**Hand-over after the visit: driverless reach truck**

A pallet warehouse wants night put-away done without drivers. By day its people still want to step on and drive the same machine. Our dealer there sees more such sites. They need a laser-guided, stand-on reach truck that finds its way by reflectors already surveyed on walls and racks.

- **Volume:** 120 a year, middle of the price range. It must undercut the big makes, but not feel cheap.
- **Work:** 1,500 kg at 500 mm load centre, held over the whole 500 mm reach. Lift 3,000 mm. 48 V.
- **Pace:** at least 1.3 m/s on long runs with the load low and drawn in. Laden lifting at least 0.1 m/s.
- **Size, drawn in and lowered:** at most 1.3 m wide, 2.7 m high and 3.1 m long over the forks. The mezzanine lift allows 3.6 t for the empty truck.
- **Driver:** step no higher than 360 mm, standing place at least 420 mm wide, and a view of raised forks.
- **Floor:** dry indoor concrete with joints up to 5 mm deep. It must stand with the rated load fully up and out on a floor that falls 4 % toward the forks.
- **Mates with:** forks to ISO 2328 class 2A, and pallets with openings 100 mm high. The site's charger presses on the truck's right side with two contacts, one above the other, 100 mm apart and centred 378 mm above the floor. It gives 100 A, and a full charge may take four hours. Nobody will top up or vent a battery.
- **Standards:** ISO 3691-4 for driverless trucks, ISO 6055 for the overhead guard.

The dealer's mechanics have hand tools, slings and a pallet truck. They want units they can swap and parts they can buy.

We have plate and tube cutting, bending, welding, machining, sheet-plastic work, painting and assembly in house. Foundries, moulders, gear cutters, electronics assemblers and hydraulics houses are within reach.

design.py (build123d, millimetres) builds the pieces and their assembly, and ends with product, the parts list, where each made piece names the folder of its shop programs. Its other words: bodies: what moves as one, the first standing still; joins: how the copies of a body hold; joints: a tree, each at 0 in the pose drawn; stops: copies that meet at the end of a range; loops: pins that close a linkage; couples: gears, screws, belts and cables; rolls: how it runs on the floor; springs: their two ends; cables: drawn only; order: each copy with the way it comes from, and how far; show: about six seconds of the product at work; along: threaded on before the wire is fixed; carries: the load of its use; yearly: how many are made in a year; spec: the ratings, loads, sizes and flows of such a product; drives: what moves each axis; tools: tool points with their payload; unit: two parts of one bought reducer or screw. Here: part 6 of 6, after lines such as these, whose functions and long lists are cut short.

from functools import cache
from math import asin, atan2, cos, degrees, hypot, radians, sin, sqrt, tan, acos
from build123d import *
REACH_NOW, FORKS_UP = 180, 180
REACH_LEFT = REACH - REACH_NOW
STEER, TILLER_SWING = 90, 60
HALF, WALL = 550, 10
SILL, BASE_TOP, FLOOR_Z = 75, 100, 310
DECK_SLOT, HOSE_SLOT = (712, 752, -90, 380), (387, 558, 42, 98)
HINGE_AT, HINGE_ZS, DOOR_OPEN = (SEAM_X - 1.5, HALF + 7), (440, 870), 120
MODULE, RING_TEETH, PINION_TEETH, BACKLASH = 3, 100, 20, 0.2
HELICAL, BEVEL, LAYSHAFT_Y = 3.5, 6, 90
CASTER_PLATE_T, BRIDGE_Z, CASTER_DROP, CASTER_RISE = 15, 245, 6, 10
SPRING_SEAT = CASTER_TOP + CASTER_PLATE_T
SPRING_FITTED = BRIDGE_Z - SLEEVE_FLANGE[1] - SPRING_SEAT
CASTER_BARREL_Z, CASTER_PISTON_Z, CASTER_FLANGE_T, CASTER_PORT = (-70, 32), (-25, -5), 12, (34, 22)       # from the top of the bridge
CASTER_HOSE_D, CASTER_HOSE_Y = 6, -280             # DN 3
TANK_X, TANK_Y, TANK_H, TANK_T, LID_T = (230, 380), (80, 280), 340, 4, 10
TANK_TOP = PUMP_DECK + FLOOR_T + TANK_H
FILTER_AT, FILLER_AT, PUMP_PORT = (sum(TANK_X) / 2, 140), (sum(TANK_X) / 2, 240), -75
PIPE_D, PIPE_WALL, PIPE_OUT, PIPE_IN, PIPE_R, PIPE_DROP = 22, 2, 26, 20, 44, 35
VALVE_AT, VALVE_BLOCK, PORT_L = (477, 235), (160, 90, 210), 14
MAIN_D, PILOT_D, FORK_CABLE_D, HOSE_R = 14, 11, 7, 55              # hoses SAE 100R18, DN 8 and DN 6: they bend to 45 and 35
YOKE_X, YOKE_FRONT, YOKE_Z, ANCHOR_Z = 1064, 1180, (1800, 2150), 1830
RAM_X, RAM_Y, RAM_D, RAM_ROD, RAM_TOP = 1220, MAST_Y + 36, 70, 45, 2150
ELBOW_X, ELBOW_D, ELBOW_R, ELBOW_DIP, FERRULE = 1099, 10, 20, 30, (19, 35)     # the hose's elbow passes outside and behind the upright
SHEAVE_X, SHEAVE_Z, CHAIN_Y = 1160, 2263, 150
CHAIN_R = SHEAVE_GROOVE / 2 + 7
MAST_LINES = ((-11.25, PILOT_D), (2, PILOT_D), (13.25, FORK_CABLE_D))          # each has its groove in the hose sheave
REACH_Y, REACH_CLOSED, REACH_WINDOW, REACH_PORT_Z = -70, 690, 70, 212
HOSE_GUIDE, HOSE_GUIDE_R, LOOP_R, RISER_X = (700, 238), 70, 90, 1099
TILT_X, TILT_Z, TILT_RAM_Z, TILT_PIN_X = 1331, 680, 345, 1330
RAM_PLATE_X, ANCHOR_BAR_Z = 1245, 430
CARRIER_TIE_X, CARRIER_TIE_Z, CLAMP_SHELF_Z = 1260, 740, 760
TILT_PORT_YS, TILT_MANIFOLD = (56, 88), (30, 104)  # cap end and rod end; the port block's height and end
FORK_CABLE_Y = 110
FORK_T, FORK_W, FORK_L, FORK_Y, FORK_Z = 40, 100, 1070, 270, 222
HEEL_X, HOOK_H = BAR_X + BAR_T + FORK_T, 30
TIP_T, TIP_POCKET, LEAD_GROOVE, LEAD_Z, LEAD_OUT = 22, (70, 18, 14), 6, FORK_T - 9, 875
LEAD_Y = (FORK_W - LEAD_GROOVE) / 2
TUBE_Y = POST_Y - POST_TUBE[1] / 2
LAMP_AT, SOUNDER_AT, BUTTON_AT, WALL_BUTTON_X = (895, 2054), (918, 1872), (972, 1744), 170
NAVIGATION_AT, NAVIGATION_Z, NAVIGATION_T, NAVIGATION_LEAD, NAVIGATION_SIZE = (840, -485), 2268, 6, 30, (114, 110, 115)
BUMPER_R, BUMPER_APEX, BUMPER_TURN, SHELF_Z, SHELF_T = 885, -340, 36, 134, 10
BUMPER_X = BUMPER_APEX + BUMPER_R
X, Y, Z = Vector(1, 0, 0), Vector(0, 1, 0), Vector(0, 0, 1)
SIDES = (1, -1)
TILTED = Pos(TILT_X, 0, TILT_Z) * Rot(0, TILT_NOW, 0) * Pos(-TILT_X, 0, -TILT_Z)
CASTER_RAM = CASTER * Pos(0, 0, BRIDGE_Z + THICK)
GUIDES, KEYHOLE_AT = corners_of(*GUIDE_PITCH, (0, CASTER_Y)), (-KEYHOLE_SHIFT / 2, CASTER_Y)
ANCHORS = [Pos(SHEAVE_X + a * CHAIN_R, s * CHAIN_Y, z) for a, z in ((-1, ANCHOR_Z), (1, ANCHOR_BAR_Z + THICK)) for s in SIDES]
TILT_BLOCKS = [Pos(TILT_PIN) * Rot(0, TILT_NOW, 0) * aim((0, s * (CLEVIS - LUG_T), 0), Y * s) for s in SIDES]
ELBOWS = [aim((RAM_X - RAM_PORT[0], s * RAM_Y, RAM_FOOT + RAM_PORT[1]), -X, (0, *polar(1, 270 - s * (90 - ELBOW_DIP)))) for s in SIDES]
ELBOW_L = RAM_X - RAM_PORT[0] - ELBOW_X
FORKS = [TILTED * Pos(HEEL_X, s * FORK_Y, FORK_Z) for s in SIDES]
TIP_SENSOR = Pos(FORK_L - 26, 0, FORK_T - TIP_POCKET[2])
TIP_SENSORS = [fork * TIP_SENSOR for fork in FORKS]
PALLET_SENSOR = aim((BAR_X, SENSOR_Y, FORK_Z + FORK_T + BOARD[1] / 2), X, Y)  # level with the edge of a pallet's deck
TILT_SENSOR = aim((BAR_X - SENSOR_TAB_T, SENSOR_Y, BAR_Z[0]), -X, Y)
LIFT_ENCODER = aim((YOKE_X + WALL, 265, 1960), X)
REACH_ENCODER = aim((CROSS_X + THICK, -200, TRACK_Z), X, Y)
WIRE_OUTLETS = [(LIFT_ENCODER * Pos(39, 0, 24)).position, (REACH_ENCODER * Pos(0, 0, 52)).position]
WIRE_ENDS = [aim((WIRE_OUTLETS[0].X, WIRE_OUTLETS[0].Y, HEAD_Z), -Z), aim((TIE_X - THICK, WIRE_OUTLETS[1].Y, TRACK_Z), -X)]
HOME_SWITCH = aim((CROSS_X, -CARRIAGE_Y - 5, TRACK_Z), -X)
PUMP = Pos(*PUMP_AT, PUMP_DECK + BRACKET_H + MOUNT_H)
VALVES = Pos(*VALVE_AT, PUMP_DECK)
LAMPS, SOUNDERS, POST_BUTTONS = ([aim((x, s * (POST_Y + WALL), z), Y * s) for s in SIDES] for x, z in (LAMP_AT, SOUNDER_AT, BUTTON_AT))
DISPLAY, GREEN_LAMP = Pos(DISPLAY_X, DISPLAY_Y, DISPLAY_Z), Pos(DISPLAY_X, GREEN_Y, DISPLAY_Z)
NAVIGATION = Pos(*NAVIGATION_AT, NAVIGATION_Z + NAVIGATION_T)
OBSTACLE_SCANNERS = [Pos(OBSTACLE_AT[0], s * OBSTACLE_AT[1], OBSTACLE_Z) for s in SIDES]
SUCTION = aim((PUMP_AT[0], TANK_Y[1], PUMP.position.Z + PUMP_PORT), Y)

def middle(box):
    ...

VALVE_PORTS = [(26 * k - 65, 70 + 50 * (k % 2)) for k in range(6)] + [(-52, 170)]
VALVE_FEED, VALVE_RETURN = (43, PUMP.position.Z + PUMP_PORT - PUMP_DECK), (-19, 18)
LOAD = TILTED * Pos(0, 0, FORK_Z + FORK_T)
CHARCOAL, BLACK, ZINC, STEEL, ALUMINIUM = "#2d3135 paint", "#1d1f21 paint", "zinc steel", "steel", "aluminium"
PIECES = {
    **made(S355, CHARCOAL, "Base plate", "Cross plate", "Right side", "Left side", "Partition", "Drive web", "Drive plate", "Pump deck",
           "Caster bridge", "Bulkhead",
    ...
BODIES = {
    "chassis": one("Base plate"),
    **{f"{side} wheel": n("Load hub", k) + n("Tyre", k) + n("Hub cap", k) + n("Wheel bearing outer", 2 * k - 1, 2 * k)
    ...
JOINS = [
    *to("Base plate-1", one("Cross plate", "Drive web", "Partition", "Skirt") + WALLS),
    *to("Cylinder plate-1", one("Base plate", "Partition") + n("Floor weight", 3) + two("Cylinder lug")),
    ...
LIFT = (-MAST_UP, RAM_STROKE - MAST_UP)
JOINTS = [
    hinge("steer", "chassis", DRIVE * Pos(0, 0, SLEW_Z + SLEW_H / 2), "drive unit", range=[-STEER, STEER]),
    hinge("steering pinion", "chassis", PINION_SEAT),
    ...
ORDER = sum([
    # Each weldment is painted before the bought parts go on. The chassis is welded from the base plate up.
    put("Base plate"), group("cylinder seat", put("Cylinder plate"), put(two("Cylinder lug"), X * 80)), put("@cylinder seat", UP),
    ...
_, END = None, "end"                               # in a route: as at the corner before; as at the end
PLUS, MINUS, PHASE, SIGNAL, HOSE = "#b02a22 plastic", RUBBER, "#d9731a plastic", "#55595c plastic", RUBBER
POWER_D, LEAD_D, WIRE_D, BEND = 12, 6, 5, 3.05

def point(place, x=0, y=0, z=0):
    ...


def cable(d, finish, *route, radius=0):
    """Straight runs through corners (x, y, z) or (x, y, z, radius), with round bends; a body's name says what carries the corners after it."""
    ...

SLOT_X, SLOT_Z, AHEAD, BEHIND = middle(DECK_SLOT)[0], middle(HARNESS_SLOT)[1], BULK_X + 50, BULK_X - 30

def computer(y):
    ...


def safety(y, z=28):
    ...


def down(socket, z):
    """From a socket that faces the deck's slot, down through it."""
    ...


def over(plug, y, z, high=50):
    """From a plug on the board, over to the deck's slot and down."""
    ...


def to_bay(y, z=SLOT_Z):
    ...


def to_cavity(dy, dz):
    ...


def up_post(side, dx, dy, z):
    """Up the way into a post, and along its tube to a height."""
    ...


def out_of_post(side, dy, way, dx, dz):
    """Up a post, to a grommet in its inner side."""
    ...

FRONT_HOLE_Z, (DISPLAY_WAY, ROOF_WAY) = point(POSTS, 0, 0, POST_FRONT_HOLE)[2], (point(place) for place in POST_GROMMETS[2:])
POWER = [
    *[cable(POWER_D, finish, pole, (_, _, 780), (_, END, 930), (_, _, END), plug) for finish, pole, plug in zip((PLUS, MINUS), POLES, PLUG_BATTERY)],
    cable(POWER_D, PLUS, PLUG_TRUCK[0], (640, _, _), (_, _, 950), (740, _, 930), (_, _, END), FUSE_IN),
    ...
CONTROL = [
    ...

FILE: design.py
    cable(LEAD_D, SIGNAL, *down(safety(-22), 1010), *to_cavity(-16, 8), (390, _, _), (_, -490, 470), (_, _, 321), (-45, _, _), (-80, _, 285),
          (END, -425, _), (_, _, END), point(OBSTACLE_SCANNERS[1], 0, 31, 24)),
    cable(WIRE_D, SIGNAL, *down(safety(-14), 1000), *to_cavity(-8, 0), (408, _, _), (_, -478, 470), (_, _, 321), (-40, _, _), (-70, _, 275),
          (-120, -412, _), (_, _, END), (-150, END, _), (BUMPER_X - sqrt((BUMPER_R + 1) ** 2 - 447 ** 2), -447, SHELF_Z - 16)),
    cable(WIRE_D, SIGNAL, *over("home", -60, 990), *to_cavity(-16, -8), (388, _, _), (_, _, 420), (290, _, 340), (_, _, END), (_, END, _),
          point(HOME_SWITCH, 0, 0, 30)),
    cable(LEAD_D, SIGNAL, *down(safety(-38, 52), 980), *to_cavity(-8, -17), (455, _, _), (_, _, 262), (END, END, _), point(REACH_ENCODER, 0, 70, 28)),
    cable(LEAD_D, SIGNAL, *down(safety(28), 1020), *to_bay(392, SLOT_Z + 10), (-100, _, _), (-156, 462, _), (_, _, 330), (END, 425, 250),
          (_, _, END), point(OBSTACLE_SCANNERS[0], 0, -31, 24)),
    # up the posts
    *[lead for k, s in enumerate(SIDES) for lead in (
        cable(WIRE_D, SIGNAL, *over(("left lamp", "right lamp")[k], s * 68, 1030), *up_post(s, 6, 4, FRONT_HOLE_Z + 5), (END, _, _), (_, _, END),
              point(LAMPS[k], 20)),
        cable(WIRE_D, SIGNAL, *over(("left sounder", "right sounder")[k], s * 80, 1020), *up_post(s, 0, 0, FRONT_HOLE_Z), (END, _, _), (_, _, END),
              point(SOUNDERS[k], 10)),
        cable(WIRE_D, SIGNAL, *down(safety(8 + 8 * s), 1005), *up_post(s, 6, -4, FRONT_HOLE_Z - 2), (END, _, _),
              (BUTTON_AT[0], s * TUBE_Y - 4, BUTTON_AT[1] + 18)))],
    cable(LEAD_D, SIGNAL, *down(computer(5), 990), *out_of_post(1, 5, DISPLAY_WAY, 3, 3), (END, END, _), point(DISPLAY, 0, -3)),
    cable(WIRE_D, SIGNAL, *down(safety(28, 52), 1000), *out_of_post(1, 0, DISPLAY_WAY, -3, 3), (END, END, _), point(DISPLAY, 0, 3)),
    cable(WIRE_D, SIGNAL, *over("green lamp", 116, 1010), *out_of_post(1, -5, DISPLAY_WAY, 0, -3), (END, END, _), point(GREEN_LAMP, 0, 0, -WALL)),
    cable(LEAD_D, SIGNAL, *down(computer(-46), 995), *out_of_post(-1, 0, ROOF_WAY, 0, 0), (END, END, _), point(NAVIGATION, 0, NAVIGATION_LEAD)),
]


def to_carriage(z, riser_y):
    """Along the tray in a loop that unrolls as the mast reaches out, round the guide, and on to the mast's foot."""
    (x, y), r = HOSE_GUIDE, HOSE_GUIDE_R + MAIN_D / 2
    front = x + REACH_LEFT / 2 + LOOP_R
    return ((_, _, z), (640, y - r - 2 * LOOP_R, _), "carriage", (front, _, _, LOOP_R), (_, y - r, _, LOOP_R), (x - r, _, _, r), (_, y + r, _, r),
            (x + 120, _, _), (x + 290, riser_y, _), (RISER_X, _, _))


def over_sheave(y):
    return "inner mast", (SHEAVE_X - CHAIN_R, y, SHEAVE_Z + CHAIN_R, CHAIN_R), (SHEAVE_X + CHAIN_R, _, _, CHAIN_R), "carrier"


def up_mast(y, bow):
    """Up behind the mast, through a service loop that stays before the screen, over the hose sheave and down through the carrier's clamp."""
    return ((_, _, 430), (_, y, 850), (_, _, 1300), (RISER_X - 25, y + bow, 1520, 150), (SHEAVE_X - CHAIN_R, y, 1740, 150), (_, _, ANCHOR_Z),
            *over_sheave(y), (_, _, CLAMP_SHELF_Z - 50))


def hose(d, *route):
    return cable(d, HOSE, *route, radius=HOSE_R)


def valve(k):
    """From a port on the valve bank's face, straight through the hose end, to above the slot in the deck."""
    x, z = VALVE_PORTS[k]
    return point(VALVES, x, -VALVE_BLOCK[1] / 2 - PORT_L, z), (_, middle(HOSE_SLOT)[1], _)


def to_elbow(elbow, riser_y):
    """Up from the mast's foot, over the lower tie's bolts and straight into a ram's elbow."""
    end = ELBOW_R + FERRULE[1]
    knee = point(elbow, (RAM_Y - riser_y) / cos(radians(ELBOW_DIP)), 0, ELBOW_L)
    return *[(_, _, knee[2])] * (knee[1] < 0), knee, point(elbow, end, 0, ELBOW_L)


PALLET_JUNCTION = TILTED * PALLET_SENSOR
MAST = [
    cable(28, HOSE, point(SUCTION, 0, 0, PIPE_OUT), point(PUMP, 0, -60, PUMP_PORT)),
    hose(MAIN_D, point(PUMP, 50, 0, PUMP_PORT), (END, _, _), point(VALVES, VALVE_FEED[0], VALVE_BLOCK[1] / 2 + PORT_L, VALVE_FEED[1])),
    hose(MAIN_D, point(VALVES, *VALVE_RETURN, VALVE_BLOCK[2] + PORT_L), (_, _, END), (_, END, _),
         (FILTER_AT[0] + 52, FILTER_AT[1], TANK_TOP + LID_T + 26)),
    *[hose(MAIN_D, *valve(k), *to_carriage(z, y), *to_elbow(ELBOWS[k], y)) for k, z, y in ((0, 92.5, 242), (1, 107, 227))],
    *[hose(d, *valve(k), *to_carriage(z, riser), *up_mast(y, bow), (_, END, ANCHOR_BAR_Z + 60),
           (SHEAVE_X + CHAIN_R, port, TILT_RAM_Z + TILT_MANIFOLD[0] / 2))
      for (y, d), k, z, riser, bow, port in zip(MAST_LINES, (2, 3), (120, 131.5), (191, 203), (110, 120), TILT_PORT_YS)],
    cable(CASTER_HOSE_D, HOSE, *valve(6), (_, _, 275), (_, CASTER_HOSE_Y + 60, _), (_, CASTER_HOSE_Y, FLOOR_Z - 5), (150, _, _), (100, END, _),
          (65, _, END), point(CASTER_RAM, CASTER_PORT[0], 0, CASTER_PORT[1]), radius=25),
    *[hose(PILOT_D, *valve(k), (_, _, END), (VALVE_AT[0] + VALVE_PORTS[k][0], REACH_Y + 16, REACH_PORT_Z)) for k in (4, 5)],
    cable(LEAD_D, SIGNAL, *down(safety(-28, 52), 965), *to_bay(68, SLOT_Z - 12), (393, _, _), (_, 48, 700), *to_carriage(148, 181), (_, _, 330),
          (_, _, 1200), (END, END, 1500), point(LIFT_ENCODER, -39, 0, 38)),
    cable(FORK_CABLE_D, SIGNAL, *down(safety(-18, 52), 950), *to_bay(84, SLOT_Z - 12), (395, _, _), (_, 57, 700), *to_carriage(141, 213),
          *up_mast(MAST_LINES[2][0], 130), (_, FORK_CABLE_Y, ANCHOR_BAR_Z + 60), (_, _, ANCHOR_BAR_Z - 25), (1300, _, _), "fork frame",
          point(PALLET_JUNCTION, 0, 0, -50), point(PALLET_JUNCTION)),
    cable(4, SIGNAL, "fork frame", point(TILTED * TILT_SENSOR, 20, 0, 6), point(TILTED * TILT_SENSOR, 45, 0, 6), point(PALLET_JUNCTION, 45, 0, 3),
          point(PALLET_JUNCTION, 20, 0, 3)),
    # from each fork's tip through its bore, and back in the groove of its inner flank
    *[cable(4, SIGNAL, "fork frame", point(sensor_at, -20, 0, LEAD_Z - TIP_SENSOR.position.Z), point(fork, FORK_L - TIP_POCKET[0], 0, LEAD_Z),
            point(fork, LEAD_OUT, -s * LEAD_Y, LEAD_Z), point(fork, -FORK_T / 2, -s * LEAD_Y, LEAD_Z), point(fork, -FORK_T / 2, -s * 90, LEAD_Z),
            point(PALLET_JUNCTION, s * 60, 0, 9), point(PALLET_JUNCTION, s * 20, 0, 9))
      for sensor_at, fork, s in zip(TIP_SENSORS, FORKS, SIDES)],
    *[cable(14, "blackened steel", "carriage", point(ANCHORS[k], 0, 0, 80), *over_sheave(s * CHAIN_Y), point(ANCHORS[k + 2], 0, 0, 80))
      for k, s in enumerate(SIDES)],
    # the wires of the two encoders
    cable(1, STEEL, "carriage", tuple(WIRE_OUTLETS[0]), "inner mast", point(WIRE_ENDS[0], 0, 0, 10)),
    cable(1, STEEL, tuple(WIRE_OUTLETS[1]), "carriage", point(WIRE_ENDS[1], 0, 0, 10)),
]
CABLES = POWER + CONTROL + MAST


def lifted(stroke):
    """The rams at a stroke, and the sheaves as far round as chains and hoses have turned them."""
    return {"lift": stroke, **{f"sheave {k}": round(degrees(stroke / CHAIN_R)) for k in (1, 2, 3)}}


product = {
    "name": "Laser-guided reach forklift",
    "yearly": 120,
    "pieces": PIECES, "bodies": BODIES, "joins": JOINS, "joints": JOINTS, "order": ORDER, "cables": CABLES,
    "stops": [*[{"joint": "reach", "at": end, "between": ["Reach rod-1", "Reach barrel-1"]} for end in (-REACH_NOW, REACH_LEFT)],
              *[{"joint": "lift", "at": end, "between": ["Lift rod-1", "Lift barrel-1"]} for end in LIFT],
              {"joint": "caster spring", "at": -CASTER_DROP, "between": ["End washer-7", "Guide sleeve-1"]},
              {"joint": "caster spring", "at": CASTER_RISE, "between": ["Guide rod-1", "Guide sleeve-1"]},
              *[{"joint": "tiller", "at": s * TILLER_SWING, "between": ["Tiller stem-1", "Tiller base-1"]} for s in SIDES],
              {"joint": "door", "at": 0, "between": ["Door-1", "Partition-1"]},
              {"joint": "door", "at": DOOR_OPEN, "between": ["Hinge leaf-1", "Hinge pin-1"]}],
    "loops": [{"between": [f"tilt block {k + 1}", "tilt ram"], "at": list(block.position), "axis": list(Y)} for k, block in enumerate(TILT_BLOCKS)],
    "couples": [{"follows": "steering pinion", "drive": "steer", "ratio": -RING_TEETH / PINION_TEETH, "between": ["Pinion-1", "Ring gear-1"]},
                {"follows": "layshaft", "drive": "drive", "ratio": BEVEL, "between": ["Gearbox layshaft-1", "Gearbox output-1"], "unit": True},
                {"follows": "traction rotor", "drive": "layshaft", "ratio": -HELICAL, "between": ["Gearbox input-1", "Gearbox layshaft-1"],
                 "unit": True},
                {"follows": "chain", "drive": "lift", "ratio": 1, "cable": True}],
    "springs": [{"copy": f"Caster spring-{k + 1}", "from": ["chassis", [x, y, SPRING_SEAT + SPRING_FITTED]],
                 "to": ["caster carrier", [x, y, SPRING_SEAT]]} for k, (x, y) in enumerate(GUIDES)],
    "rolls": {"along": list(X), "wheels": [["drive", "Tyre-3"], ["left wheel", "Tyre-1"], ["right wheel", "Tyre-2"],
                                           ["caster wheel", "Caster wheel-1"]], "driven_by": "drive"},
    # 26 N m x 21 x 0.95; 2.4 N m x 250 x 0.85; the cylinders at 14 MPa, and at the relief's 16
    # The cylinders' brake is the valve bank's holding valves, and the lift's force is that of both rams
    "drives": [{"joint": "drive", "by": ["Traction stator-1", "Traction rotor-1"], "rated": 520, "peak": 1200, "speed": 680, "brake": True,
                "with": "steer"},
               {"joint": "steer", "by": ["Steering motor-1", "Steering shaft-1"], "rated": 500, "peak": 1000, "speed": 60},
               {"joint": "reach", "by": ["Reach barrel-1", "Reach rod-1"], "rated": 17500, "peak": 20000, "speed": 80, "brake": True},
               {"joint": "lift", "by": ["Lift barrel-1", "Lift rod-1"], "rated": 44500, "peak": 50800, "speed": 80, "brake": True},
               {"joint": "tilt", "by": ["Tilt barrel-1", "Tilt rod-1"], "rated": 14600, "peak": 16700, "speed": 2, "brake": True}],
    # 1500 kg at 500 holds over the whole reach. The safety controller takes the load's weight from the lift pressure and its lever from the
    # tilt pressure and the reach; past 1500 kg, or 1440 kg m about the load axle, it only lets the mast draw in and the forks come down
    "tools": [{"on": "Fork-1", "at": list((LOAD * Pos(HEEL_X + 500, 0, 0)).position), "payload_kg": 1500}],
    "carries": [{"on": ["Fork-1", "Fork-2"], "newtons": 14700}],
    "show": [{"move": {"drive": 270, "tilt": -4}, "seconds": 1.3}, {"move": lifted(800), "seconds": 1.6},
             {"move": {"reach": REACH_LEFT, "tilt": 0}, "seconds": 1},
             {"move": {"reach": -REACH_NOW}, "seconds": 1.1}, {"move": {**lifted(0), "steer": 60, "tiller": 40}, "seconds": 1.5}],
    # The only made oil passage is the tank's suction pipe; the rest is hose and bought units.
    "spec": {"grams": 3200000, "volts": 48,
             "flows": [{"of": "hydraulic oil", "bar": 0.2, "in": list(point(SUCTION, 0, PIPE_R + PIPE_DROP - 3, -PIPE_IN - PIPE_R)),
                        "out": list(point(SUCTION, 0, 0, PIPE_OUT - 3)), "bore": 16}]},
}
